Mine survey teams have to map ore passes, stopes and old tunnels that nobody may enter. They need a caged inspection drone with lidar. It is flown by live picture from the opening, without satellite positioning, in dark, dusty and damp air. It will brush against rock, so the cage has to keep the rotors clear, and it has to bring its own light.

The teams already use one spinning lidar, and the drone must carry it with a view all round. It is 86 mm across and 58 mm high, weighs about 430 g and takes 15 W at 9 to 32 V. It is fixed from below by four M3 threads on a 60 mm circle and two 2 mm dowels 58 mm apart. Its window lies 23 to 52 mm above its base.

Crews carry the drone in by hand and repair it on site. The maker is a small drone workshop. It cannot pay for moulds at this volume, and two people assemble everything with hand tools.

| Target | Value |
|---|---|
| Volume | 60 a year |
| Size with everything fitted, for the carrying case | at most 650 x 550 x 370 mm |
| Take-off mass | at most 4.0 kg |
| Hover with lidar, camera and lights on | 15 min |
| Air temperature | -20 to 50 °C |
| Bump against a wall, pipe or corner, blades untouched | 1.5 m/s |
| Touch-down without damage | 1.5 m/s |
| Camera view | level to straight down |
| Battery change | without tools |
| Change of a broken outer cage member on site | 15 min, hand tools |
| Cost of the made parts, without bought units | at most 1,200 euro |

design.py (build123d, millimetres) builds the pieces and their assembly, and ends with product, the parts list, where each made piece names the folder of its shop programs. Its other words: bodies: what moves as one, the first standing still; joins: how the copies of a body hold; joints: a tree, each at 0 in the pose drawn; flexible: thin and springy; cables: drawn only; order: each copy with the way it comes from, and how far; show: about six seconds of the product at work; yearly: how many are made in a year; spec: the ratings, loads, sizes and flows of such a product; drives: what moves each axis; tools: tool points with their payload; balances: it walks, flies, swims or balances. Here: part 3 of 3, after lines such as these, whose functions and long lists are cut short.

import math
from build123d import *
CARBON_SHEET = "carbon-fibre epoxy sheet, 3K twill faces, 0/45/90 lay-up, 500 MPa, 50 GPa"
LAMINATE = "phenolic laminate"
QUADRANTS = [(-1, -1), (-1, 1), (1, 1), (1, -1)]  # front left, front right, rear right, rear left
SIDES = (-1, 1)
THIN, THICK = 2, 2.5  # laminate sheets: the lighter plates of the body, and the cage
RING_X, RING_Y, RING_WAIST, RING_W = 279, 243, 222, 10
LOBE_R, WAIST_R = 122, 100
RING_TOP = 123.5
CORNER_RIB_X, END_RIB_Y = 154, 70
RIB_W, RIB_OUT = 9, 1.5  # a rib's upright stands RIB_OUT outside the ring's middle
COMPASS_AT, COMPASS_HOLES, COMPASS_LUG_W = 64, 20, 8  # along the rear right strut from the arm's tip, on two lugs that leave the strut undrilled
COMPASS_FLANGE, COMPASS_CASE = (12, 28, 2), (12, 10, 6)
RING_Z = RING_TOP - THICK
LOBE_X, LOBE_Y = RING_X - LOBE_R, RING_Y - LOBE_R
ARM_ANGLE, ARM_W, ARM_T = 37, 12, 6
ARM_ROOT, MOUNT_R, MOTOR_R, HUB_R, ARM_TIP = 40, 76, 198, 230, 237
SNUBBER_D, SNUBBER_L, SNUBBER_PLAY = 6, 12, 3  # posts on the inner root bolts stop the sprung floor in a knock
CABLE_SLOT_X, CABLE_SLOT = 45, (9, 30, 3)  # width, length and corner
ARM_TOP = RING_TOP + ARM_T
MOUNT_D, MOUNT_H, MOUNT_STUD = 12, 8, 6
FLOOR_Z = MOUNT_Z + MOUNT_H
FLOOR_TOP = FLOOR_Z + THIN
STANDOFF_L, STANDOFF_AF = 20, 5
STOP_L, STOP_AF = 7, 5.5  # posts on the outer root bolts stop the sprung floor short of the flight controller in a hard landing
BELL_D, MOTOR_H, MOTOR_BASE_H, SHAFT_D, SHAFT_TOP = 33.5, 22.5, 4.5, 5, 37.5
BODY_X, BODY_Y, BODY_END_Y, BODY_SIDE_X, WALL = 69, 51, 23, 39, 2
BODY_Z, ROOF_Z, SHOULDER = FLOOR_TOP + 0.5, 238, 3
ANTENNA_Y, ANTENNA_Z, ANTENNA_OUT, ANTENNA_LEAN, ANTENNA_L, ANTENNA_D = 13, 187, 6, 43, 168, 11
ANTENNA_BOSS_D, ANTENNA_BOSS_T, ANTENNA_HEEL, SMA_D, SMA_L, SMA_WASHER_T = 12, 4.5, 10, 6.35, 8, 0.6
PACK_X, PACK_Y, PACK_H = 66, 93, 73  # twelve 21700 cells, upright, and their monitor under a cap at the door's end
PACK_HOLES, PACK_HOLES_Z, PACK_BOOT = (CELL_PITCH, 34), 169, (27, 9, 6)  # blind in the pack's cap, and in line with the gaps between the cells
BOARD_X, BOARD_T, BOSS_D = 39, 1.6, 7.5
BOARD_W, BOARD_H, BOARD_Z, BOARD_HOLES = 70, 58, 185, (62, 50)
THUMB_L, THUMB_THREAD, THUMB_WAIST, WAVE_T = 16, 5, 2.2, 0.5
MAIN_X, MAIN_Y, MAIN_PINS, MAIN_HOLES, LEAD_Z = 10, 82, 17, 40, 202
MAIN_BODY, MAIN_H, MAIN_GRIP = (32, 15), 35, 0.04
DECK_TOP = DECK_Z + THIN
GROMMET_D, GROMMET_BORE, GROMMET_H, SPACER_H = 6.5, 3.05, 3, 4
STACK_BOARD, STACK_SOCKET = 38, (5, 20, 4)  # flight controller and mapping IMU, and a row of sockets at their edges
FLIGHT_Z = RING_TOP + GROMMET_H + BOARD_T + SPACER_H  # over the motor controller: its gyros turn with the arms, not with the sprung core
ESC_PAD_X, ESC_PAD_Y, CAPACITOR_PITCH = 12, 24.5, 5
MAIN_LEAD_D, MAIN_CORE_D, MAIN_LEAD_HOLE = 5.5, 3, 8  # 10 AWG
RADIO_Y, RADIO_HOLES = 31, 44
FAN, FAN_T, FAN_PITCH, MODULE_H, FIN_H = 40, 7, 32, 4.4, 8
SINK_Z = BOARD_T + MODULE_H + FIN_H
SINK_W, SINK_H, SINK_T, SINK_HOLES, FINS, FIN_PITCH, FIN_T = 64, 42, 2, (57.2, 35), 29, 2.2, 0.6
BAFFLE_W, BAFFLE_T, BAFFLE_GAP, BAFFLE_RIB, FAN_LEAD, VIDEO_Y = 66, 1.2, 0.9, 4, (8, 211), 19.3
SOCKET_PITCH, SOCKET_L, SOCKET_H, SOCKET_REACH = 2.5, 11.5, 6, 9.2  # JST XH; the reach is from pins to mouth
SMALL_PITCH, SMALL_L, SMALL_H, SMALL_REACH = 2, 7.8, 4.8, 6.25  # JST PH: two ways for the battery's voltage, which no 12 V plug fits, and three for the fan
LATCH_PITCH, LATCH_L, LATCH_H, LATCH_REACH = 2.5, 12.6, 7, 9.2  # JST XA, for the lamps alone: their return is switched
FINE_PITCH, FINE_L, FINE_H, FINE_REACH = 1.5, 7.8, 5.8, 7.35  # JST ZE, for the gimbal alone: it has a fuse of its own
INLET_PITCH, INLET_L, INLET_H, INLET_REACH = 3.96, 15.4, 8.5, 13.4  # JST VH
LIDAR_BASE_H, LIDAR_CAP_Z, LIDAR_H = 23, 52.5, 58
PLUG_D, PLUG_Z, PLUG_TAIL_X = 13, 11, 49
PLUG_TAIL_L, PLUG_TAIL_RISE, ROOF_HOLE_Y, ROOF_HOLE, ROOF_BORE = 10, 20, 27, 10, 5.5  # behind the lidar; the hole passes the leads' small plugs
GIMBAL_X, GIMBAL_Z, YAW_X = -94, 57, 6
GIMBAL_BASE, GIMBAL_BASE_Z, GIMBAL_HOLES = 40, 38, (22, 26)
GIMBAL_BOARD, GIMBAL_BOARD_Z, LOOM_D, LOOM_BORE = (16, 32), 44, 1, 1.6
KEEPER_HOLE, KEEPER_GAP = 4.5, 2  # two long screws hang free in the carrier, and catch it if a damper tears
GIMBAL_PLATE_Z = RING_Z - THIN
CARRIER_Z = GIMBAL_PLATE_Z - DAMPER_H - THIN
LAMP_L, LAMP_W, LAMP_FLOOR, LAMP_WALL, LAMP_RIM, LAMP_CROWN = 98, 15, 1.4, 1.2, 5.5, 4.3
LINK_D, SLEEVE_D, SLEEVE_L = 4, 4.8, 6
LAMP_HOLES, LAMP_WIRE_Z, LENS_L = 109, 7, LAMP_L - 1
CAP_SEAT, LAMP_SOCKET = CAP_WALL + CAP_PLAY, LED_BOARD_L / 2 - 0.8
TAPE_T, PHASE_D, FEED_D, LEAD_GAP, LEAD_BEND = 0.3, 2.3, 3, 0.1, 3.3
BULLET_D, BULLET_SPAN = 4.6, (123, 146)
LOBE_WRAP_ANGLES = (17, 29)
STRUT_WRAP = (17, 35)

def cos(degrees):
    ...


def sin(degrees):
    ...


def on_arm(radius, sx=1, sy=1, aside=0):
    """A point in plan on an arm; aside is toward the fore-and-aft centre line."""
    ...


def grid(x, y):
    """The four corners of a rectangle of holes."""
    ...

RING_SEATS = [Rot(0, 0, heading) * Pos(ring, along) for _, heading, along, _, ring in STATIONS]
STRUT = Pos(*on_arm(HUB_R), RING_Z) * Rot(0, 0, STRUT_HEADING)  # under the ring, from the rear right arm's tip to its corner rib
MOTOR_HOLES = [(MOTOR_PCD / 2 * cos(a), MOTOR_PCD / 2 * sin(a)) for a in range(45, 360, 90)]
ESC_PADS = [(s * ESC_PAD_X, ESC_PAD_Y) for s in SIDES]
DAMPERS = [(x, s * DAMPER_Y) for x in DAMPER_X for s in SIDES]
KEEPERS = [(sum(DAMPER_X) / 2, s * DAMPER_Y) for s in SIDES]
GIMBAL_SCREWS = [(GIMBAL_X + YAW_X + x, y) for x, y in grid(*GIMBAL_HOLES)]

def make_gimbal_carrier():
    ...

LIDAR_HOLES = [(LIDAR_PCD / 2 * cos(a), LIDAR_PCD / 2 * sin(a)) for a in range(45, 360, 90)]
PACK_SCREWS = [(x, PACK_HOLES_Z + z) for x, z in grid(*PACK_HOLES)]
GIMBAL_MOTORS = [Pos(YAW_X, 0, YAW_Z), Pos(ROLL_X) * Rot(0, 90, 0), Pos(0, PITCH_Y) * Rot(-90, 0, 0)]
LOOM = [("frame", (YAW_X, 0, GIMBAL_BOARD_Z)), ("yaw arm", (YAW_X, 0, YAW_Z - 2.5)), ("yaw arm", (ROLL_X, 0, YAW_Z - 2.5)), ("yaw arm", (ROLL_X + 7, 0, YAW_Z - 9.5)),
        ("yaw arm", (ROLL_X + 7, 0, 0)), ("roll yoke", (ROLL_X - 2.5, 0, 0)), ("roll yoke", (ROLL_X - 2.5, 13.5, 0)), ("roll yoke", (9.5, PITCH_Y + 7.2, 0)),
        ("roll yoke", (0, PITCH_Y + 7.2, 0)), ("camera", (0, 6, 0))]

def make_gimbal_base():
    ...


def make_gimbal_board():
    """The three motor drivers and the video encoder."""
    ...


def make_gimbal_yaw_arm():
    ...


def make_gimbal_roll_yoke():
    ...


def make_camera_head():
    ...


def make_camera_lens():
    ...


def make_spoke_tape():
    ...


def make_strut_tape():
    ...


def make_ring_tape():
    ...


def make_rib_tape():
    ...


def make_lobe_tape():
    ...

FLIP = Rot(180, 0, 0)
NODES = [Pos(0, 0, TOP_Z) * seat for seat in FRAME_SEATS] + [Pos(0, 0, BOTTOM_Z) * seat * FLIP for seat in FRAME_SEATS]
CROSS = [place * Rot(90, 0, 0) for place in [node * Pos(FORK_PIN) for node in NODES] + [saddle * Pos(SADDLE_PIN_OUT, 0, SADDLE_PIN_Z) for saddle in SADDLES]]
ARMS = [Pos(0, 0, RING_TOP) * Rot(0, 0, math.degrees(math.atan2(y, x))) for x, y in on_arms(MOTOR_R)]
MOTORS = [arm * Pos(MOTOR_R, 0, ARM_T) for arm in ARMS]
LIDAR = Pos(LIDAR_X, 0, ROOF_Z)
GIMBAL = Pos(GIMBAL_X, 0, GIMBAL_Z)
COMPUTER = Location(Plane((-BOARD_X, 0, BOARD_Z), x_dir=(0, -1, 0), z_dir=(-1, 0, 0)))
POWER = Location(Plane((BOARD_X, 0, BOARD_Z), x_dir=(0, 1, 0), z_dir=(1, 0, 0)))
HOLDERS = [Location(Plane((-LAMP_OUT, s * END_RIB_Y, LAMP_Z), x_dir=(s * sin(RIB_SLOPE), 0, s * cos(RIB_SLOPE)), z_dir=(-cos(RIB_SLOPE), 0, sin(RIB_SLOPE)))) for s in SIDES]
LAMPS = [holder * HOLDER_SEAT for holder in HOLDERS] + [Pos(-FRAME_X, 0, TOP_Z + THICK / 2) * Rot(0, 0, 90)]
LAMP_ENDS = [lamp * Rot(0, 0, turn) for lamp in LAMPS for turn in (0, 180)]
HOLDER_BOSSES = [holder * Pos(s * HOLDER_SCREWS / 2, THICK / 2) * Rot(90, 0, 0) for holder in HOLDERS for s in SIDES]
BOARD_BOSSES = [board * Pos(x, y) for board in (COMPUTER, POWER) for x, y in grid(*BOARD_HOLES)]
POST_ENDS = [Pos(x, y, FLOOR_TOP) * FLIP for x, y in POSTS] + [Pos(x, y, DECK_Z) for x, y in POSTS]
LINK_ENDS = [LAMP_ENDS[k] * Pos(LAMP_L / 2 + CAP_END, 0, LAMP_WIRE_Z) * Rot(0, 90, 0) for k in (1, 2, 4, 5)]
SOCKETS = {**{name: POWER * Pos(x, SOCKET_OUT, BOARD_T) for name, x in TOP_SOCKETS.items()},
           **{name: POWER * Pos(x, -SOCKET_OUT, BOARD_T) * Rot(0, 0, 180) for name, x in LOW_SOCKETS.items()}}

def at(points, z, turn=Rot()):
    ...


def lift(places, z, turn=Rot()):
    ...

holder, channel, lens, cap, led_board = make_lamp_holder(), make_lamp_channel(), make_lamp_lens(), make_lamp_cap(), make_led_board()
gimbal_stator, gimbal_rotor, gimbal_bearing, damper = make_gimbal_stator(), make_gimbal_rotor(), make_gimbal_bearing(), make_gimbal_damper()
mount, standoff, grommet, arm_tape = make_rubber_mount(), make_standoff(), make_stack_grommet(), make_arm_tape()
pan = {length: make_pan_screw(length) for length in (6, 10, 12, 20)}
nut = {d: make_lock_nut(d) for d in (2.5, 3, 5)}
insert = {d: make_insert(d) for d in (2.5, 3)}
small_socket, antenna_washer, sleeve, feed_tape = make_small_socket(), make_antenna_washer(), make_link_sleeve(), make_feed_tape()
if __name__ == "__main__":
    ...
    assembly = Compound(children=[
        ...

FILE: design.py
        Pos(0, 0, CARRIER_Z) * make_gimbal_carrier(),  # Gimbal carrier-1
        *[place * damper for place in at(DAMPERS, CARRIER_Z + THIN)],  # Gimbal damper
        *[place * pan[6] for place in at(GIMBAL_SCREWS, CARRIER_Z + THIN)],  # Carrier screw
        *[place * pan[20] for place in at(KEEPERS, RING_Z)],  # Keeper screw
        *[place * nut[2.5] for z in (GIMBAL_PLATE_Z, CARRIER_Z - KEEPER_GAP) for place in at(KEEPERS, z, FLIP)],  # Keeper nut
        GIMBAL * make_gimbal_base(),  # Gimbal base-1
        GIMBAL * Pos(YAW_X, 0, GIMBAL_BOARD_Z) * make_gimbal_board(),  # Gimbal board-1
        GIMBAL * make_gimbal_yaw_arm(),  # Gimbal yaw arm-1
        GIMBAL * make_gimbal_roll_yoke(),  # Gimbal roll yoke-1
        GIMBAL * make_camera_head(),  # Camera head-1
        GIMBAL * Rot(0, -90, 0) * make_camera_lens(),  # Camera lens-1
        *[GIMBAL * place * gimbal_stator for place in GIMBAL_MOTORS],  # Gimbal stator
        *[GIMBAL * place * gimbal_rotor for place in GIMBAL_MOTORS],  # Gimbal rotor
        *[GIMBAL * place * gimbal_bearing for place in GIMBAL_MOTORS],  # Gimbal bearing
        *[place * holder for place in HOLDERS],  # Lamp holder
        *[place * insert[2.5] for place in HOLDER_BOSSES],  # Holder insert
        *[place * pan[6] for place in lift(HOLDER_BOSSES, THICK)],  # Holder screw
        *[place * channel for place in lift(LAMPS, CAP_SEAT)],  # Lamp channel
        *[place * lens for place in lift(LAMPS, CAP_SEAT)],  # Lamp lens
        *[place * led_board for place in lift(LAMPS, CAP_SEAT + LAMP_FLOOR)],  # LED board
        *[place * cap for place in LAMP_ENDS],  # Lamp cap
        *[place * sleeve for place in LINK_ENDS],  # Link sleeve
        *[place * Pos(LAMP_HOLES / 2, 0, THIN) * pan[10] for place in LAMP_ENDS],  # Lamp screw
        *[place * Pos(LAMP_HOLES / 2, 0, -THICK) * FLIP * nut[2.5] for place in LAMP_ENDS],  # Lamp nut
        *[place * feed_tape for place in ARMS[0::2]],  # Feed tape
        *[place * arm_tape for place in ARMS[1::2]],  # Arm tape
        STRUT * make_strut_tape(),  # Strut tape-1
        ARMS[0] * Pos(0, 0, -THICK) * make_spoke_tape(),  # Spoke tape-1
        Pos(-LOBE_X, -LOBE_Y, RING_Z) * Rot(0, 0, 180 + LOBE_WRAP_ANGLES[0]) * make_lobe_tape(),  # Lobe tape-1
        Pos(-RING_X, 0, RING_Z) * Rot(0, 0, -90) * make_ring_tape(),  # Ring tape-1
        Location(Plane((-RING_X - RIB_OUT, -END_RIB_Y - THICK / 2, 0), x_dir=(0, 0, 1), z_dir=(0, 1, 0))) * make_rib_tape(),  # Rib tape-1
    ])


# ---------------------------------------------------------------- harness

def lead(d, finish, *points, bodies=None):
    """A cable through these corners, each rounded to a little over three diameters; they lie on the airframe unless their bodies are given."""
    points, bodies = [Vector(p) for p in points], bodies or ["frame"] * len(points)
    through = [(bodies[0], points[0], (points[1] - points[0]).normalized())]
    for body, before, corner, after in zip(bodies[1:], points, points[1:], points[2:]):
        a, b = (corner - before).normalized(), (after - corner).normalized()
        reach = LEAD_BEND * d * math.tan(math.radians(a.get_angle(b)) / 2)
        through += [(body, corner - a * reach, a), (body, corner + b * reach, b)]
    through.append((bodies[-1], points[-1], (points[-1] - points[-2]).normalized()))
    return {"d": d, "finish": finish, "through": [[body, [round(v, 2) for v in p], [round(v, 3) for v in way]] for body, p, way in through]}


def phase_leads(sx, sy, k):
    """From a motor round the side of its arm to the plug under it; from there up beside the root and between the plates to the controller's pad."""
    pitch, clear = PHASE_D + LEAD_GAP, PHASE_D / 2 + LEAD_GAP
    on_top, under, between, aside = ARM_TOP + clear, RING_TOP - clear, RING_TOP + ARM_T / 2, k * pitch
    start, side, turn = {-1: (-pitch, -1, 171.5), 0: (pitch, 1, 171.5), 1: (0, 1, 165.5)}[k]
    beside = side * (ARM_W / 2 + pitch + 0.5)
    pole = (k * BULLET_D, RING_TOP - BULLET_D / 2)
    outer = [(MOTOR_R - BELL_D / 2 + 4, start, on_top), (turn + 9, start, on_top), (turn, beside, on_top), (turn - 7, beside, under - 0.5), (turn - 14, *pole), (BULLET_SPAN[1], *pole)]
    inner = [(BULLET_SPAN[0], *pole), (114, *pole), (96, ARM_W + aside, under), (86, ARM_W + aside, under), (74, ARM_W + aside, between), (38, ARM_W + aside, between)]
    outer, inner = ([(*on_arm(r, sx, sy, a), z) for r, a, z in way] for way in (outer, inner))
    return [lead(PHASE_D, SILICONE, *outer), lead(PHASE_D, SILICONE, *inner, (sx * 23, sy * (7 - 4 * k), between + BOARD_T / 2))]


def spot(place, x=0, y=0, z=0):
    return tuple((place * Pos(x, y, z)).position)


def mouth(name, aside=0):
    return spot(SOCKETS[name], aside, 0, {"radio": SMALL_H, "lidar": SMALL_H, "fan": SMALL_H, "lamps": LATCH_H, "gimbal": FINE_H, "inlet": INLET_H}.get(name, SOCKET_H) / 2)


def over(name, z, aside=0):
    """The point at height z in line with a socket's mouth."""
    return (*mouth(name, aside)[:2], z)


def lidar_tail(aside):
    """Out of the lidar plug's tail, and in an arc down through the roof."""
    x, z = PLUG_TAIL_X + aside, ROOF_Z + PLUG_Z
    return [(x, PLUG_TAIL_L * cos(PLUG_TAIL_RISE), z + PLUG_TAIL_L * sin(PLUG_TAIL_RISE)), (x, ROOF_HOLE_Y, z + ROOF_HOLE_Y * math.tan(math.radians(PLUG_TAIL_RISE))), (x, ROOF_HOLE_Y, UNDER_ROOF)]


def lamp_link(s):
    """From an end of the top lamp, over the node, to the upper end of a side lamp."""
    side, top, end = LAMPS[s > 0], LAMPS[2], LAMP_SOCKET
    return lead(LINK_D, SLEEVE, spot(top, s * end, 0, LAMP_WIRE_Z), spot(top, s * (end + 17), 0, LAMP_WIRE_Z), spot(top, s * (end + 30), 22, LAMP_WIRE_Z + 2),
                spot(side, s * (end + 17), 0, LAMP_WIRE_Z), spot(side, s * end, 0, LAMP_WIRE_Z))


SILICONE, RED, GREY, BLUE, COAX, SLEEVE = "black rubber", "red rubber", "grey rubber", "blue rubber", "#b08860 plastic", "#3c2523 plastic"
UNDER_ARM, UNDER_RING, UNDER_BODY = RING_TOP - BULLET_D - FEED_D / 2 - 3 * LEAD_GAP, RING_Z - FEED_D / 2 - LEAD_GAP, RING_Z - 7
OVER_FRAME, ESC_TOP, MAIN_LOOP_Z, UNDER_ROOF = FLOOR_Z - 3.5, RING_TOP + GROMMET_H + BOARD_T, 94, ROOF_Z - 14
OVER_DECK, FRONT_X, FAN_X = DECK_TOP + GROMMET_H + BOARD_T + 2, -BOARD_X - BOARD_T - 2.2, -BOARD_X - SINK_Z - BAFFLE_T - FAN_T / 2
BOARD_TOP, BOARD_LOW, PACK_LEADS_Y = BOARD_Z + BOARD_H / 2, BOARD_Z - BOARD_H / 2, BODY_Y + PACK_BOOT[2]
GIMBAL_BACK, GIMBAL_PORT_Z = GIMBAL_X + YAW_X + GIMBAL_BASE / 2, CARRIER_Z - 6
ON_RIB = (-RING_X - RIB_OUT, -END_RIB_Y - THICK / 2 - FEED_D / 2 - LEAD_GAP)
POLES, SENSOR_PORT_Z = ((1, RED), (-1, SILICONE)), RING_Z - 4.5
STACK_EDGE, FLIGHT_PORT_Z = STACK_BOARD / 2, FLIGHT_Z + BOARD_T + STACK_SOCKET[2] / 2
SENSOR_WAY = [(0, 15.5, SENSOR_PORT_Z), (10, 14, UNDER_BODY), (26, 14, UNDER_BODY), (47, 1, UNDER_BODY), (47, 1, FLIGHT_PORT_Z)]
DECK_WAY = [(48.5, -7, FLIGHT_PORT_Z), (49, -7, 146), (54, -22, 150), (47, -38, 157), (45, -39, 205), (45, -39, OVER_DECK)]
RADIO_WAY = [(STACK_EDGE, DECK_WAY[0][1] - 0.7, FLIGHT_PORT_Z - 0.7), *[[v - 0.7 for v in point] for point in DECK_WAY]]
COMPASS_WAY = [(x, 4.8, z) for x, z in ((STACK_EDGE, FLIGHT_PORT_Z), (47, FLIGHT_PORT_Z), (47, UNDER_BODY - 4), (67, UNDER_BODY - 4))]
CABLES = [
    *[cable for sx, sy in QUADRANTS for k in (-1, 0, 1) for cable in phase_leads(sx, sy, k)],
    # battery to its plug, socket to the motor controller, through which the bare ends pass, and on to the power board
    *[lead(MAIN_LEAD_D, colour, *[(MAIN_X + s * MAIN_PINS / 2, y, z) for y, z in ((PACK_LEADS_Y, LEAD_Z), (MAIN_Y, LEAD_Z), (MAIN_Y, RING_TOP + MAIN_H))]) for s, colour in POLES],
    *[lead(MAIN_LEAD_D, colour, *[(MAIN_X + s * MAIN_PINS / 2, MAIN_Y, z) for z in (RING_TOP - 10, MAIN_LOOP_Z)], *[(s * ESC_PAD_X, ESC_PAD_Y, z) for z in (MAIN_LOOP_Z, ESC_TOP - BOARD_T)])
      for s, colour in POLES],
    *[lead(MAIN_CORE_D, "copper", (x, y, ESC_TOP - BOARD_T), (x, y, ESC_TOP + 1)) for x, y in ESC_PADS],
    *[lead(2.2, colour, *[(s * ESC_PAD_X + 5, ESC_PAD_Y + s - 1, z) for z in (ESC_TOP, OVER_FRAME)], (28, ESC_PAD_Y + 1.5 * s - 1, OVER_FRAME),
           over("inlet", OVER_FRAME, -s * INLET_PITCH / 2), mouth("inlet", -s * INLET_PITCH / 2)) for s, colour in POLES],
    # the pack's monitor, through the plug's signal pins to the flight controller
    lead(1.6, GREY, (MAIN_X, PACK_LEADS_Y, LEAD_Z), (MAIN_X, MAIN_Y, LEAD_Z), (MAIN_X, MAIN_Y, RING_TOP + MAIN_H)),
    lead(1.6, GREY, (MAIN_X, MAIN_Y, RING_TOP - 6), (MAIN_X, MAIN_Y, 110), (46, 8, 110), (46, 8, FLIGHT_PORT_Z), (STACK_EDGE, 8, FLIGHT_PORT_Z)),
    # supplies from the power board
    lead(2.4, RED, mouth("computer"), over("computer", 223.5), (25, -40, 223), (-28, -40, 223), (FRONT_X, -21, 223.5), (FRONT_X, -21, BOARD_TOP)),
    lead(2, RED, mouth("controller"), over("controller", 225), (48, -35, 225), (48, -35, 205), (49, -33, 163), (49, -19, 150),
         *[(x, y, FLIGHT_PORT_Z) for x, y in ((49, -19), (2.5, -30), (2.5, -STACK_EDGE))]),
    lead(2, RED, mouth("radio"), over("radio", 225), (34, 25, 225), (27, 25, 225)),
    lead(2, RED, mouth("gimbal"), (44, -5, UNDER_BODY - 4), (26, -14, UNDER_BODY - 4), (-36, -14, UNDER_BODY - 4), (-56, -8, GIMBAL_PORT_Z), (GIMBAL_BACK, -8, GIMBAL_PORT_Z)),
    # the lamps' feed runs under the front left arm, spoke and ring
    lead(FEED_D, SILICONE, mouth("lamps"), over("lamps", 149), (CABLE_SLOT_X, -11, 136), (CABLE_SLOT_X, -11, UNDER_BODY), (30, -19, UNDER_BODY), (*on_arm(31.6, -1, -1), UNDER_BODY),
         *[(*on_arm(r, -1, -1), z) for r, z in ((88, UNDER_BODY), (108, UNDER_ARM), (200, UNDER_ARM), (215, UNDER_BODY - 1), (237, UNDER_BODY - 1), (250, UNDER_RING), (MOTOR_R + LOBE_R, UNDER_RING))],
         *[(-LOBE_X - LOBE_R * cos(a), -LOBE_Y - LOBE_R * sin(a), UNDER_RING) for a in (30, 24, 18, 10, 2)],
         (-RING_X, -97, UNDER_RING), (-RING_X + 13, -84, UNDER_RING), (-RING_X + 12, -77, 140), (*ON_RIB, 152), (*ON_RIB, 185),
         spot(LAMPS[0], LAMP_L / 2 + 16, 0, LAMP_WIRE_Z), spot(LAMPS[0], LAMP_SOCKET, 0, LAMP_WIRE_Z)),
    *[lamp_link(s) for s in SIDES],
    lead(LOOM_D, SILICONE, *[spot(GIMBAL, *point) for _, point in LOOM], bodies=[body for body, _ in LOOM]),
    # The housing's five leads hang in loops and end on top of the core: it lifts right off, by 110, before any is unplugged.
    # They are the lidar's supply and Ethernet, the exhaust fan's supply, and the two antennas' coaxial leads
    lead(2, SILICONE, *lidar_tail(-1.4), (54, 24, 205), (57, 24, 163), (46, 36, 163), (46, 36, 223), over("lidar", 223), mouth("lidar")),
    lead(2.6, SILICONE, *lidar_tail(1.1), (58, 26, 205), (62, 21, 158), (62, -21, 158), (58, -27, 205), (55, -28, 230), (-26, -28, 230), (FRONT_X, -10, 227), (FRONT_X, -10, BOARD_TOP)),
    lead(1.2, RED, (55, -FAN / 2, 197), (55, -25, 197), (56, -19, 163), (51, -27, 163), (50, -25, 221), over("fan", 221), mouth("fan")),
    lead(1.8, COAX, (27, 33, 227), (52, 33, 227), (53, 31, 172), (51, ANTENNA_Y, 172), (51, ANTENNA_Y, ANTENNA_Z), (BODY_X - SMA_L, ANTENNA_Y, ANTENNA_Z)),
    lead(1.8, COAX, (27, 37, 227), (49, 37, 227), (50, 35, 167), (54, 15, 167), (52, -ANTENNA_Y, 172), (51, -ANTENNA_Y, ANTENNA_Z), (BODY_X - SMA_L, -ANTENNA_Y, ANTENNA_Z)),
    # motor controller, compass and rangefinder to the flight controller
    lead(2, GREY, (4.5, -21.25, ESC_TOP + 1.5), (4.5, -28, ESC_TOP + 1.5), (-7.5, -28, FLIGHT_PORT_Z), (-7.5, -STACK_EDGE, FLIGHT_PORT_Z)),
    lead(FEED_D, SILICONE, *COMPASS_WAY, *[(*on_arm(r), z) for r, z in ((88, UNDER_BODY), (108, UNDER_ARM), (200, UNDER_ARM))],
         *[spot(STRUT, x, 0, UNDER_RING - RING_Z) for x in (STRUT_WRAP[0] - 2 * FEED_D, COMPASS_AT - COMPASS_CASE[0] / 2)]),  # four cores in a screen
    *[lead(1.2, colour, (apart, 8.5, SENSOR_PORT_Z + apart), *[[v + apart for v in point] for point in SENSOR_WAY], (STACK_EDGE, SENSOR_WAY[-1][1] + apart, FLIGHT_PORT_Z + apart))
      for colour, apart in ((RED, 0.7), (GREY, -0.7))],
    # computer to flight controller, mapping IMU, radio, camera and fan; radio to flight controller
    lead(1.6, GREY, (FRONT_X, -15, BOARD_TOP), *[(x, y, 229) for x, y in ((FRONT_X, -15), (-26, -33), (52, -33))], (52, -33, 159), (52.5, -21, 157), (49, -16, 152),
         *[(x, y, FLIGHT_PORT_Z) for x, y in ((49, -16), (7.5, -26), (7.5, -STACK_EDGE))]),
    lead(1.6, GREY, (FRONT_X, 0, BOARD_TOP), (FRONT_X, 0, OVER_DECK), (-STACK_EDGE, 0, OVER_DECK)),
    lead(2, BLUE, (FRONT_X, 20, BOARD_TOP), (FRONT_X, 20, 226), (-36, 31, 226), (-27, 31, 226)),
    lead(1.6, BLUE, (GIMBAL_BACK, 8, GIMBAL_PORT_Z), (-57, 9, GIMBAL_PORT_Z), *[(x, VIDEO_Y, z) for x, z in ((-60.4, 115), (-60.4, 148), (FRONT_X, 148), (FRONT_X, BOARD_LOW))]),
    lead(1.2, RED, (FAN_X, FAN_LEAD[0], BOARD_Z + FAN / 2), (FAN_X, *FAN_LEAD), (-BOARD_X - BOARD_T - MODULE_H, *FAN_LEAD)),
    lead(1.2, GREY, *RADIO_WAY, (-20, -38.5, OVER_DECK - 0.7), (-33, -10, 224), (-33, 24, 224), (-27, 24, 224)),
]


# ---------------------------------------------------------------- order of assembly

UP, DOWN = (0, 0, 1), (0, 0, -1)


def copies(name, first, last=None):
    """copies("Arm", 4) names Arm-1 to Arm-4; copies("Arm", 2, 3) the second and third."""
    return [f"{name}-{k}" for k in (range(first, last + 1) if last else range(1, first + 1))]


def put(names, way=UP, travel=60):
    return {"put": [names] if isinstance(names, str) else names, "from": [round(v, 5) for v in way], "travel": travel}


def facing(place, x=0, y=0, z=1):
    return tuple(Vector(spot(place, x, y, z)) - place.position)


def group(name, *steps):
    return {"group": name, "steps": [{"put": steps[0]}, *steps[1:]]}


def each(name, places, sense=1, first=1, travel=25):
    """Fasteners, each along the z of its place; those that go the same way go in one step."""
    ways = {}
    for k, place in enumerate(places, first):
        ways.setdefault(tuple(round(sense * v, 5) + 0.0 for v in facing(place)), []).append(f"{name}-{k}")
    return [put(names, way, travel) for way, names in ways.items()]


def motor_parts(k):
    return [f"Motor {part}-{k}" for part in ("base", "stator", "winding", "bell")] + [c for ring in ("outer", "inner") for c in copies(f"Motor bearing {ring} ring", 2 * k - 1, 2 * k)]


def rib_steps(k):
    """On the bench a rib takes its two nodes and its saddle, with their cross screws; then it slides in from outside, onto ring and frames at once."""
    out, crosses = facing(RING_SEATS[k - 1], 1, 0, 0), (k, k + 10, k + 20)
    return [group(f"rib {k}", [RIB_COPIES[k - 1]], put([f"Node bracket-{k}", f"Node bracket-{k + 10}", f"Waist bracket-{k}"], [-v for v in out], 25),
                  *[put(f"Cross {part}-{n}", facing(CROSS[n - 1], z=sense), 25) for n in crosses for part, sense in (("nut", -1), ("screw", 1))]),
            put(f"@rib {k}", out, 150), put(copies("Ring screw", 2 * k - 1, 2 * k), UP, 30), put(copies("Ring nut", 2 * k - 1, 2 * k), DOWN, 25)]


def node_steps(k):
    """The screws and nuts that hold a rib's nodes to top frame and lattice."""
    return [put(copies(f"Node {part}", 2 * n - 1, 2 * n), facing(NODES[n - 1], z=sense), 25) for n in (k, k + 10) for part, sense in (("nut", -1), ("screw", 1))]


def lamp_steps(k):
    lamp = LAMPS[k - 1]
    return [group(f"lamp {k}", [f"Lamp channel-{k}"], put(f"LED board-{k}", facing(lamp), 15), put(f"Lamp lens-{k}", facing(lamp), 15),
                  put(f"Lamp cap-{2 * k - 1}", facing(lamp, 1, 0, 0), 25), put(f"Lamp cap-{2 * k}", facing(lamp, -1, 0, 0), 25)),
            put(f"@lamp {k}", facing(lamp), 40), put(copies("Lamp screw", 2 * k - 1, 2 * k), facing(lamp), 25), put(copies("Lamp nut", 2 * k - 1, 2 * k), facing(lamp, z=-1), 8)]


RIB_COPIES = copies("Corner rib", 4) + copies("Middle rib", 2) + copies("Front rib", 2) + copies("Rear rib", 2)
LIDAR_PARTS = ["Lidar base-1", "Lidar window-1", "Lidar cap-1", "Lidar stator-1", "Lidar turret-1", *copies("Lidar bearing", 2)]
GIMBAL_PARTS = ["Gimbal base-1", "Gimbal board-1", "Gimbal yaw arm-1", "Gimbal roll yoke-1", "Camera head-1", "Camera lens-1", *[c for part in ("stator", "rotor", "bearing") for c in copies(f"Gimbal {part}", 3)]]
BOARD_SOCKETS = ["Two-way socket-1", *copies("Small socket", 2), "Three-way socket-1", "Small three-way socket-1", "Latching socket-1", "Fine socket-1", "Inlet socket-1"]
TAPES = {"Feed tape-1": "Arm-1", "Arm tape-1": "Arm-2", "Feed tape-2": "Arm-3", "Arm tape-2": "Arm-4",
         "Strut tape-1": "Waist ring-1", "Spoke tape-1": "Waist ring-1", "Lobe tape-1": "Waist ring-1", "Ring tape-1": "Waist ring-1", "Rib tape-1": "Front rib-1"}
PROPELLERS = ["Clockwise propeller-1", "Anticlockwise propeller-1", "Clockwise propeller-2", "Anticlockwise propeller-2"]
PROPELLER_WAYS = (215, 165, 50, 325)  # headings on which the propellers pass between the ribs
ROTORS = ["front left rotor", "front right rotor", "rear right rotor", "rear left rotor"]
ORDER = [
    {"put": ["Lower plate-1"]}, put(["Lower edge guard-1", *copies("Lead grommet", 2)]),
    put("Gimbal plate-1", DOWN), put(copies("Gimbal bolt", 3), DOWN), put(copies("Gimbal nut", 3)), put(copies("Keeper screw", 2)), put(copies("Keeper nut", 2), DOWN),
    group("sensor", ["Sensor bracket-1"], put(copies("Sensor insert", 2), DOWN), put("Rangefinder-1", DOWN), put(copies("Sensor screw", 2), DOWN)), put("@sensor", DOWN),
    put("Battery socket-1"), put(copies("Socket screw", 2)), put(copies("Socket nut", 2), DOWN),
    put(copies("Controller screw", 4), DOWN), put(copies("Stack grommet", 4)), put("Motor controller-1"),
    put(copies("Stack spacer", 4)), put("Flight controller-1"), put(copies("Stack nut", 4)), put("Capacitor-1", DOWN),
    put(copies("Arm", 4)), put("Upper plate-1"), put("Upper edge guard-1"), put(copies("Root bolt", 8), DOWN), put(copies("Stop post", 4)), put(copies("Snubber post", 4)),
    put(copies("Rubber mount", 4)), put(copies("Mount bolt", 4), DOWN),
    put("Waist ring-1", DOWN), put(copies("Tip bolt", 8)), put(copies("Tip nut", 8), DOWN),
    *[put(motor_parts(k)) for k in (1, 2, 3, 4)], put(copies("Motor screw", 16), DOWN), put(copies("Motor plug", 4), DOWN),
    put(copies("Compass screw", 2)), put("Compass board-1", DOWN), put(copies("Compass nut", 2), DOWN),
    group("deck", ["Deck-1"], put(copies("Stack screw", 4), DOWN), put(copies("Stack grommet", 5, 8)), put("Mapping IMU-1"), put(copies("Stack nut", 5, 8)),
          put("Radio-1"), put(copies("Radio screw", 2), DOWN)),
    group("power board", ["Power board-1"], put(BOARD_SOCKETS, facing(POWER))),
    group("core", ["Battery bay-1"], *each("Post insert", POST_ENDS), *each("Board insert", BOARD_BOSSES), put("Door pad-1", (0, 1, 0), 110),
          put(["Computer-1", "Heat sink-1"], facing(COMPUTER)), put(copies("Sink screw", 4), facing(COMPUTER)), put("@power board", facing(POWER)), *each("Board screw", BOARD_BOSSES),
          put("Air baffle-1", facing(COMPUTER)), put("Fan-1", facing(COMPUTER)), put(copies("Fan screw", 4), facing(COMPUTER)),
          put("Floor plate-1", DOWN), put(copies("Floor edge guard", 2), DOWN), put("@deck"), *each("Bay screw", POST_ENDS)),
    put("@core"), put(copies("Standoff", 4), UP, 100),
    group("head", ["Housing-1"], put("Door insert-1", (0, 1, 0)), put("Lidar plate-1", DOWN, 110),
          group("lidar", LIDAR_PARTS, put(copies("Lidar pin", 2), DOWN)), put("@lidar"), put(copies("Lidar screw", 4), DOWN, 110),
          put("Lidar plug-1", (1, 0, 0)), put("Roof grommet-1", UP, 8),
          {"put": ["Exhaust fan-1"], "path": [[-10, 0, 0], [0, 0, -110]]}, put(copies("Exhaust screw", 2), (1, 0, 0)),
          put(copies("Antenna", 2), (1, 0, 0)), put(copies("Antenna washer", 2), (-1, 0, 0), 15), put(copies("Antenna nut", 2), (-1, 0, 0), 15)),
    put("@head", UP, 110), put(copies("Ear screw", 4), UP, 150),
    group("gimbal", ["Gimbal carrier-1"], put(GIMBAL_PARTS, DOWN), put(copies("Carrier screw", 4)), put(copies("Gimbal damper", 4))),
    put("@gimbal", DOWN), put(copies("Keeper nut", 3, 4), DOWN, 15),
    *rib_steps(1), put("Top frame-1", (0, 1, 0), 25), put("Bottom lattice-1", (0, 1, 0), 25), *node_steps(1),
    *[step for k in (3, 2, 4, 5, 6, 7, 8, 9, 10) for step in rib_steps(k) + node_steps(k)],
    *[step for k, s in enumerate(SIDES, 1) for step in (group(f"holder {k}", [f"Lamp holder-{k}"], put(copies("Holder insert", 2 * k - 1, 2 * k), (0, -s, 0))), put(f"@holder {k}", (0, s, 0), 30))],
    *each("Holder screw", HOLDER_BOSSES),
    *[step for k in (1, 2, 3) for step in lamp_steps(k)],
    *each("Link sleeve", LINK_ENDS, travel=10), {"put": list(TAPES), "in_place": "wound"},
    *[{"put": [name], "path": [[0, 0, 20], [round(300 * cos(way)), round(300 * sin(way)), 0]]} for name, way in zip(PROPELLERS, PROPELLER_WAYS)],
    put(copies("Propeller washer", 4), UP, 200), put(copies("Propeller nut", 4), UP, 200),
    group("pack", ["Battery door-1"], put("Door insert-2", (0, 1, 0)), put("Battery-1", (0, -1, 0)), put(copies("Pack screw", 4), (0, 1, 0)),
          put("Wave washer-1", (0, 1, 0)), put("Thumb screw-1", (0, 1, 0))),
    {"put": ["@pack"], "path": [[0, 98, 0], [0, 0, 30], [-77, 0, 0], [0, 200, 0]]}, put("Battery plug-1", UP, 15),
]

CARBON, NYLON, BRACKET = "#2c2d2e plastic", "#343632 plastic", "#4d4d42 plastic"
MOTOR = "brushless outrunner motor 2812 900KV 6S 900 W, sensorless"
LIDAR_UNIT = "spinning 3D lidar 360 degrees 9-32 V 15 W, brushless turret motor with optical encoder"
GIMBAL_UNIT = "three-axis gimbal camera 4K 8 MP 12 V 5 W, brushless motors with magnetic encoders"
COMPUTER_UNIT = "six-core Linux computer module on carrier board with heat sink and SSD, 12 V 20 W"


def made(folder, material, finish):
    return {"folder": folder, "material": material, "finish": finish}


def bought(name, finish, material, grams, *threads):
    return {"bought": name, "finish": finish, "material": material, "grams": grams, **({"threads": list(threads)} if threads else {})}


def thread(d, start, end, male=False):
    return {"male": male, "d": d, "pitch": {2.5: 0.45, 3: 0.5, 5: 0.8, SMA_D: 0.7}[d], "from": list(start), "to": list(end)}


def standard(size, finish, *names):
    return {name: {"bought": size, "finish": finish} for name in names}


product = {
    "name": "Caged lidar inspection drone (quadcopter)",
    "yearly": 60,

    "pieces": {
        **{name: {**made(name.lower().replace(" ", "_"), LAMINATE, CARBON), "stock": CARBON_SHEET} for name in (
            "Top frame", "Bottom lattice", "Waist ring", "Corner rib", "Middle rib", "Front rib", "Rear rib", "Arm",
            "Lower plate", "Upper plate", "Floor plate", "Deck", "Gimbal plate", "Gimbal carrier")},
        "Node bracket": made("node_bracket", "PA12", BRACKET),
        "Waist bracket": made("waist_bracket", "PA12", NYLON),
        "Housing": made("housing", "PA12", NYLON),
        "Battery bay": made("battery_bay", "PA12", NYLON),
        "Battery door": made("battery_door", "PA12", NYLON),
        "Air baffle": made("air_baffle", "PA12", NYLON),
        "Sensor bracket": made("sensor_bracket", "PA12", NYLON),
        "Lamp holder": made("lamp_holder", "PA12", BRACKET),
        "Door pad": made("door_pad", "foam", "black foam"),
        "Lidar plate": made("lidar_plate", "aluminium 6061-T6", "aluminium"),
        "Lamp channel": made("lamp_channel", "aluminium 6063-T6", "aluminium"),
        "Lamp lens": made("lamp_lens", "PC", "clear"),
        "Lamp cap": made("lamp_cap", "PETG", "clear"),
        "LED board": made("led_board", "FR4", "white plastic"),
        "Power board": made("power_board", "FR4", "green plastic"),
        "Motor base": bought(MOTOR, "black paint", "aluminium", 11, *[thread(3, (x, y, 0), (x, y, MOTOR_BASE_H)) for x, y in MOTOR_HOLES]),
        "Motor stator": bought(MOTOR, "steel", "electrical steel", 20),
        "Motor winding": bought(MOTOR, "copper", "copper", 16),
        "Motor bell": bought(MOTOR, "black paint", "aluminium", 31, thread(5, (0, 0, SHAFT_TOP), (0, 0, MOTOR_H + 5), male=True)),
        "Motor bearing outer ring": bought(MOTOR, "steel", "bearing steel", 1.4),
        "Motor bearing inner ring": bought(MOTOR, "steel", "bearing steel", 0.6),
        "Clockwise propeller": bought("three-blade propeller 8.4 x 5.5 in, CW", "#3d3e3e plastic", "PA6-GF30", 14),
        "Anticlockwise propeller": bought("three-blade propeller 8.4 x 5.5 in, CCW", "#3d3e3e plastic", "PA6-GF30", 14),
        "Lidar base": bought(LIDAR_UNIT, "aluminium", "aluminium", 185, *[thread(3, (x, y, 0), (x, y, 6)) for x, y in LIDAR_HOLES]),
        "Lidar window": bought(LIDAR_UNIT, "#0c0c0e plastic", "PC", 14),
        "Lidar cap": bought(LIDAR_UNIT, "#d4d4d6 paint", "aluminium", 60),
        "Lidar stator": bought(LIDAR_UNIT, "copper", "copper", 30),
        "Lidar bearing": bought(LIDAR_UNIT, "steel", "bearing steel", 5),
        "Lidar turret": bought(LIDAR_UNIT, "dark grey paint", "aluminium", 130),
        "Lidar plug": bought("push-pull elbow plug, keyed, with supply and Ethernet leads", "#cfc7a4 paint", "brass", 14),
        "Gimbal base": bought(GIMBAL_UNIT, "#202123 plastic", "aluminium", 30, *[thread(2.5, (x - GIMBAL_X, y, CARRIER_Z - GIMBAL_Z), (x - GIMBAL_X, y, CARRIER_Z - GIMBAL_Z - 6)) for x, y in GIMBAL_SCREWS]),
        "Gimbal board": bought(GIMBAL_UNIT, "green plastic", "FR4", 3),
        "Gimbal yaw arm": bought(GIMBAL_UNIT, "#202123 plastic", "aluminium", 10),
        "Gimbal roll yoke": bought(GIMBAL_UNIT, "#202123 plastic", "aluminium", 12),
        "Camera head": bought(GIMBAL_UNIT, "#202123 plastic", "aluminium", 24),
        "Camera lens": bought(GIMBAL_UNIT, "clear", "glass", 1),
        "Gimbal stator": bought(GIMBAL_UNIT, "copper", "copper", 3),
        "Gimbal rotor": bought(GIMBAL_UNIT, "steel", "steel", 3),
        "Gimbal bearing": bought(GIMBAL_UNIT, "steel", "bearing steel", 0.5),
        "Gimbal damper": bought("gimbal damping ball, silicone", "#77736a rubber", "silicone", 1),
        "Rubber mount": bought("rubber vibration mount 12 x 8, M3 male and female", "black rubber", "rubber", 3, thread(3, (0, 0, 0), (0, 0, 4.5)), thread(3, (0, 0, MOUNT_H + MOUNT_STUD), (0, 0, MOUNT_H), male=True)),
        "Standoff": bought("hexagon standoff M3 x 20, female both ends", "aluminium", "aluminium", 0.8, thread(3, (0, 0, 0), (0, 0, STANDOFF_L))),
        "Snubber post": bought("round standoff M3 x 12, 6 across, female both ends", "aluminium", "aluminium", 0.7, thread(3, (0, 0, 0), (0, 0, SNUBBER_L))),
        "Stop post": bought("hexagon standoff M3 x 7, threaded through, set with thread lock", "blackened steel", "steel", 1.1, thread(3, (0, 0, 0), (0, 0, STOP_L))),
        "Stack grommet": bought("M3 stack damping spacer 6.5 x 3", "blue plastic", "TPU", 0.1),
        "Stack spacer": bought("M3 stack damping spacer 6.5 x 4", "blue plastic", "TPU", 0.1),
        "Roof grommet": bought("split rubber grommet, bore 5.5, for a 10 hole in 2 sheet", "black rubber", "rubber", 0.4),
        "Lead grommet": bought("rubber grommet, bore 5.5, for an 8 hole in 2.5 sheet", "black rubber", "rubber", 0.2),
        **{f"{plate} edge guard": bought("rubber edge channel, cut to length", "black rubber", "rubber", 0.5) for plate in ("Lower", "Upper", "Floor")},
        "Motor plug": bought("3.5 mm bullet plugs and sockets 50 A, three pairs in shrink sleeve", "black plastic", "brass", 4),
        "Motor controller": bought("four-channel brushless motor controller (ESC) 6S 60 A with current sensor", "black plastic", "FR4", 24),
        "Capacitor": bought("low-ESR electrolytic capacitor 1000 uF 35 V", "#1c2c54 plastic", "aluminium", 5),
        "Flight controller": bought("flight controller board 5 V 1.5 W with IMU and barometer, conformal coated", "#1c2c54 plastic", "FR4", 12),
        "Mapping IMU": bought("mapping IMU board, 5 V 0.1 W", "#1c2c54 plastic", "FR4", 7),
        "Compass board": bought("magnetometer board 5 V 0.1 W, potted, with screened lead and keyed plug", "black plastic", "PBT", 2),
        "Computer": bought(COMPUTER_UNIT, "green plastic", "FR4", 105, *[thread(2.5, (x, y, BOARD_T + MODULE_H), (x, y, BOARD_T)) for x, y in grid(*SINK_HOLES)]),
        "Heat sink": bought(COMPUTER_UNIT, "black paint", "aluminium", 30, *[thread(2.5, (x, y, SINK_Z), (x, y, SINK_Z - 6)) for x, y in grid(FAN_PITCH, FAN_PITCH)]),
        "Fan": bought("fan 40 x 7, 5 V 0.6 W", "black plastic", "PBT", 9),
        "Exhaust fan": bought("fan 40 x 15, 12 V 2 W, 6 l/s, 190 Pa", "black plastic", "PBT", 28),
        "Radio": bought("video and control radio air unit 2.4 GHz, 9-30 V 5 W", "dark grey paint", "aluminium", 36, *[thread(2.5, (s * RADIO_HOLES / 2, 0, 0), (s * RADIO_HOLES / 2, 0, 6)) for s in SIDES]),
        "Antenna": bought("2.4 GHz whip antenna on SMA bulkhead", "#262727 plastic", "TPU", 18, thread(SMA_D, (-SMA_L, 0, 0), (0, 0, 0), male=True)),
        "Antenna washer": bought("SMA toothed lock washer 1/4 in", "brass", "phosphor bronze", 0.2),
        "Antenna nut": bought("SMA bulkhead nut 1/4-36", "brass", "brass", 0.5, thread(SMA_D, (0, 0, 0), (0, 0, 2))),
        "Rangefinder": bought("laser rangefinder with optical flow camera, 5 V 0.5 W", "black plastic", "FR4", 6),
        "Battery": bought("Li-ion battery pack 21.6 V 12 Ah, 6S2P tabless 21700 power cells (50 A, 9 milliohm), air-ducted, with charge protection, balancer and thermistor on a data line",
                          "#24457c plastic", "PVC", 930, *[thread(3, (x, PACK_Y / 2, z - FLOOR_TOP), (x, PACK_Y / 2 - 5, z - FLOOR_TOP)) for x, z in PACK_SCREWS]),
        "Battery socket": bought("AS150U panel socket with signal pins, 70 A lasting, 150 A peak", "black plastic", "PA6", 18),
        "Battery plug": bought("AS150U anti-spark plug with signal pins, 70 A lasting, 150 A peak", "black plastic", "PA6", 16),
        "Two-way socket": bought("JST XH side-entry socket with plug, 2 ways, 3 A", "white plastic", "PA6", 0.6),
        "Three-way socket": bought("JST XH side-entry socket with plug, 3 ways, 3 A", "white plastic", "PA6", 0.8),
        "Small socket": bought("JST PH side-entry socket with plug, 2 ways, 2 A", "white plastic", "PA6", 0.4),
        "Small three-way socket": bought("JST PH side-entry socket with plug, 3 ways, 2 A", "white plastic", "PA6", 0.5),
        "Latching socket": bought("JST XA side-entry socket with latching plug, 2 ways, 3 A", "white plastic", "PA6", 0.8),
        "Fine socket": bought("JST ZE side-entry socket with latching plug, 2 ways, 2 A", "white plastic", "PA6", 0.4),
        "Inlet socket": bought("JST VH side-entry socket with plug, 2 ways, 10 A", "white plastic", "PA6", 1.5),
        "Link sleeve": bought("heat-shrink sleeve with adhesive, black", "black rubber", "rubber", 0.1),
        **{name: {**bought("cloth harness tape, black", "#2a2a2a plastic", "fabric", 0.5), "flexible": True} for name in ("Feed tape", "Arm tape", "Strut tape", "Spoke tape", "Lobe tape", "Ring tape", "Rib tape")},
        "Thumb screw": bought("captive knurled thumb screw M3 x 16, waisted", "stainless steel", "stainless steel", 4, thread(3, (0, 0, THUMB_THREAD - THUMB_L), (0, 0, -THUMB_L), male=True)),
        # Screws in tapped holes and inserts are set with medium thread lock; all others stand out of a lock nut's ring. On nylon, M2.5 takes 0.15 N m.
        **standard("ISO10642 M2.5x14", "stainless steel", "Node screw"),
        **standard("ISO7045 M2.5x6", "stainless steel", "Board screw", "Holder screw", "Radio screw", "Carrier screw", "Sensor screw", "Sink screw"),
        **standard("ISO7045 M2.5x10", "stainless steel", "Ring screw", "Lamp screw", "Socket screw", "Compass screw"),  # at the compass in A4, which is not magnetic
        **standard("ISO7045 M2.5x12", "stainless steel", "Cross screw", "Fan screw"),
        **standard("ISO7045 M2.5x20", "stainless steel", "Keeper screw"),
        **standard("TAPPING 3.5x9.5", "blackened steel", "Exhaust screw"),
        **standard("ISO7380 M3x6", "blackened steel", "Bay screw", "Pack screw"),
        **standard("ISO7380 M3x10", "stainless steel", "Ear screw"),
        **standard("ISO7380 M3x10", "blackened steel", "Motor screw", "Lidar screw", "Gimbal bolt"),
        **standard("ISO7380 M3x12", "blackened steel", "Stack screw"),
        **standard("ISO7380 M3x14", "blackened steel", "Tip bolt", "Mount bolt"),
        **standard("ISO7380 M3x16", "blackened steel", "Root bolt"),
        **standard("ISO7380 M3x20", "blackened steel", "Controller screw"),
        **{f"{place} nut": bought("nylon-insert lock nut M2.5 x 3.5, as DIN 985", "blackened steel", "steel", 0.35, thread(2.5, (0, 0, 0), (0, 0, 2.2)))
           for place in ("Node", "Cross", "Ring", "Socket", "Keeper", "Lamp")},
        "Compass nut": bought("nylon-insert lock nut M2.5 x 3.5, as DIN 985, A4", "stainless steel", "stainless steel", 0.35, thread(2.5, (0, 0, 0), (0, 0, 2.2))),
        **standard("DIN137 M3", "stainless steel", "Wave washer"),
        **standard("ISO10511 M3", "blackened steel", "Tip nut", "Stack nut", "Gimbal nut"),
        **standard("ISO7040 M5", "zinc steel", "Propeller nut"),
        **standard("ISO7089 M5", "zinc steel", "Propeller washer"),
        **standard("ISO2338 2x6", "stainless steel", "Lidar pin"),
        **standard("INSERT M3x4", "brass", "Post insert", "Door insert"),
        **standard("INSERT M2.5x4", "brass", "Board insert", "Holder insert", "Sensor insert"),
    },
    "bodies": {
        "frame": ["Lower plate-1"],  # the housing floats on its rubber mounts and the gimbal on its dampers, yet both count as frame
        **{rotor: [f"Motor bell-{k}", *copies("Motor bearing inner ring", 2 * k - 1, 2 * k), PROPELLERS[k - 1], f"Propeller washer-{k}", f"Propeller nut-{k}"] for k, rotor in enumerate(ROTORS, 1)},
        "turret": ["Lidar turret-1"],
        "yaw arm": ["Gimbal yaw arm-1", "Gimbal rotor-1", "Gimbal stator-2", "Gimbal bearing-2"],
        "roll yoke": ["Gimbal roll yoke-1", "Gimbal rotor-2", "Gimbal stator-3", "Gimbal bearing-3"],
        "camera": ["Camera head-1", "Camera lens-1", "Gimbal rotor-3"],
    },
    "joins": [
        # Inserts are knurled and melted in with an iron
        *[[name, "Battery bay-1", "press"] for name in copies("Post insert", 8) + copies("Board insert", 8)],
        ["Door insert-1", "Housing-1", "press"],
        ["Door insert-2", "Battery door-1", "press"],
        *[[name, "Sensor bracket-1", "press"] for name in copies("Sensor insert", 2)],
        *[[f"Holder insert-{k}", f"Lamp holder-{(k + 1) // 2}", "press"] for k in (1, 2, 3, 4)],
        *[[name, "Lidar base-1", "press"] for name in copies("Lidar pin", 2)],  # m6 in H7, a light drive fit; the lidar plate shuts them in
        *[[name, "Power board-1", "solder"] for name in BOARD_SOCKETS],  # by through-hole legs that are not drawn
        # Lamps are bedded in clear silicone, which peels for repair; it also pots the caps' wire holes, where it is not drawn
        *[[f"{part}-{k}", f"Lamp channel-{k}", "glue"] for part in ("LED board", "Lamp lens") for k in (1, 2, 3)],
        *[[f"Lamp cap-{k}", f"Lamp channel-{(k + 1) // 2}", "glue"] for k in range(1, 7)],
        *[[tape, piece, "glue"] for tape, piece in TAPES.items()],  # self-adhesive
        ["Capacitor-1", "Motor controller-1", "solder"],
        ["Capacitor-1", "Lower plate-1", "glue"],
        *[[f"Link sleeve-{k}", f"Lamp cap-{cap}", "glue"] for k, cap in enumerate((2, 3, 5, 6), 1)],
        *[[f"Motor plug-{k}", f"Arm-{k}", "glue"] for k in (1, 2, 3, 4)],  # double-sided tape
        ["Door pad-1", "Battery bay-1", "glue"],
        ["Battery plug-1", "Battery socket-1", "press"],  # held by its sprung contacts and pulled by hand
        ["Lidar plug-1", "Lidar base-1", "press"],  # held by its own key and latch
    ],
    "joints": [
        *[{"name": rotor, "type": "hinge", "on": "frame", "moves": rotor, "at": spot(motor, z=MOTOR_H / 2), "axis": UP} for rotor, motor in zip(ROTORS, MOTORS)],
        {"name": "lidar turret", "type": "hinge", "on": "frame", "moves": "turret", "at": spot(LIDAR, z=LIDAR_H / 2), "axis": UP},
        {"name": "camera yaw", "type": "hinge", "on": "frame", "moves": "yaw arm", "at": spot(GIMBAL * GIMBAL_MOTORS[0]), "axis": UP, "range": [-90, 90]},
        {"name": "camera roll", "type": "hinge", "on": "yaw arm", "moves": "roll yoke", "at": spot(GIMBAL * GIMBAL_MOTORS[1]), "axis": [1, 0, 0], "range": [-40, 40]},
        {"name": "camera pitch", "type": "hinge", "on": "roll yoke", "moves": "camera", "at": spot(GIMBAL * GIMBAL_MOTORS[2]), "axis": [0, 1, 0], "range": [-90, 90]},
    ],
    "drives": [  # all direct; the ratings are those of motors of these sizes
        *[{"joint": rotor, "by": [f"Motor stator-{k}", f"Motor bell-{k}"], "rated": 0.25, "peak": 0.45, "speed": 90000, "brake": False} for k, rotor in enumerate(ROTORS, 1)],
        {"joint": "lidar turret", "by": ["Lidar stator-1", "Lidar turret-1"], "rated": 0.02, "peak": 0.05, "speed": 7200, "brake": False},
        *[{"joint": f"camera {axis}", "by": [f"Gimbal stator-{k}", f"Gimbal rotor-{k}"], "rated": 0.004, "peak": 0.008, "speed": 90, "brake": False}
          for k, axis in enumerate(("yaw", "roll", "pitch"), 1)],  # a 14 x 4 stator gives these on 0.8 W and on 3 W
    ],
    "tools": [{"on": "Camera head-1", "at": spot(GIMBAL, -21), "payload_kg": 0}],  # camera and lidar are the whole payload
    "balances": True,  # it flies: 9,600 rpm and 0.15 N m a rotor in hover, and twice its weight at the current limit
    # Rails. Battery 21.6 V, 38 A in hover and 120 A for seconds, when it sags to 18.4 V: 10 AWG through the AS150U plug to the motor controller,
    #   which sets that limit. Its four 60 A bridges feed the motors by three 18 AWG phases each and read their position from the back voltage.
    #   Nothing opens this rail in flight: the pack's monitor sends cell voltages and temperature to the flight controller, which warns and lands.
    # Battery, 4 A by an 18 AWG pair to the power board, which gives behind a 5 A fuse:
    #   21.6 V on two-way PH sockets, to the radio through a 1 A fuse and to the lidar through a 2 A fuse;
    #   12 V 2 A to the computer, which feeds its fan and the mapping IMU; 5 V 0.5 A to the flight controller, which feeds rangefinder and compass board and switches the lamps;
    #   12 V 1.3 A to the exhaust fan, to the gimbal through a 1 A fuse, and to the three lamps in a chain through a 1 A fuse and a transistor.
    #   Each 12 V lead has a plug of its own kind: computer XH, fan PH with three ways, gimbal ZE, lamps XA. Radio and lidar share one kind and one pin-out.
    # Signals. Flight controller to motor controller (throttle, current), pack monitor, rangefinder, compass, radio and computer; Ethernet from the computer
    #   to lidar, camera and radio, and a serial line to the mapping IMU; two coaxial leads to the antennas. Lidar and gimbal hold their own drivers and encoders.
    #   The flight controller's three leads to the core are plugged into it first, drawn up through the floor's rear window, and end on top of the core.
    # Stop. The motors are disarmed at power-up; arming and kill switches are on the pilot's transmitter, and a lost link lands and disarms.
    #   The AS150U plug, worked only with the rotors still, cuts every rail.
    # Air. The exhaust fan draws about 4.5 l/s through the housing, whose air so rises 12 K. Of that, 1.5 l/s enter ahead of the baffle and pass
    #   the computer's sink (27 K over the outside), and 1.2 l/s rise between the cells (39 W in hover, 26 K by the end of a flight).
    "cables": CABLES,  # the supplies from the power board and the signal cables have two or more cores, and are drawn as one
    "order": ORDER,  # leads are soldered and plugged as their pieces go in, and the plugs on bought boards are not drawn
    "show": [
        {"light": True, "move": {**{rotor: 360 * hand for rotor, hand in zip(ROTORS, SIDES * 2)}, "lidar turret": 360}, "seconds": 1},
        *[{"move": {**{rotor: 360 * turns * hand for rotor, hand in zip(ROTORS, SIDES * 2)}, "lidar turret": 180 * turns, "camera yaw": yaw, "camera roll": roll, "camera pitch": pitch}, "seconds": 1.3, "steady": True}
          for turns, yaw, roll, pitch in ((4, 60, 0, -30), (8, -60, 20, 0), (12, 0, -20, -85), (16, 0, 0, 30))],
    ],
    # The size is the cage's; the lamps stand 9 above it and 3 ahead. The mass includes the harness.
    "spec": {"size": [570, 498, 320], "grams": 3500, "volts": 21.6, "watts": 820, "run_hours": 0.25, "celsius": [-20, 50]},
}
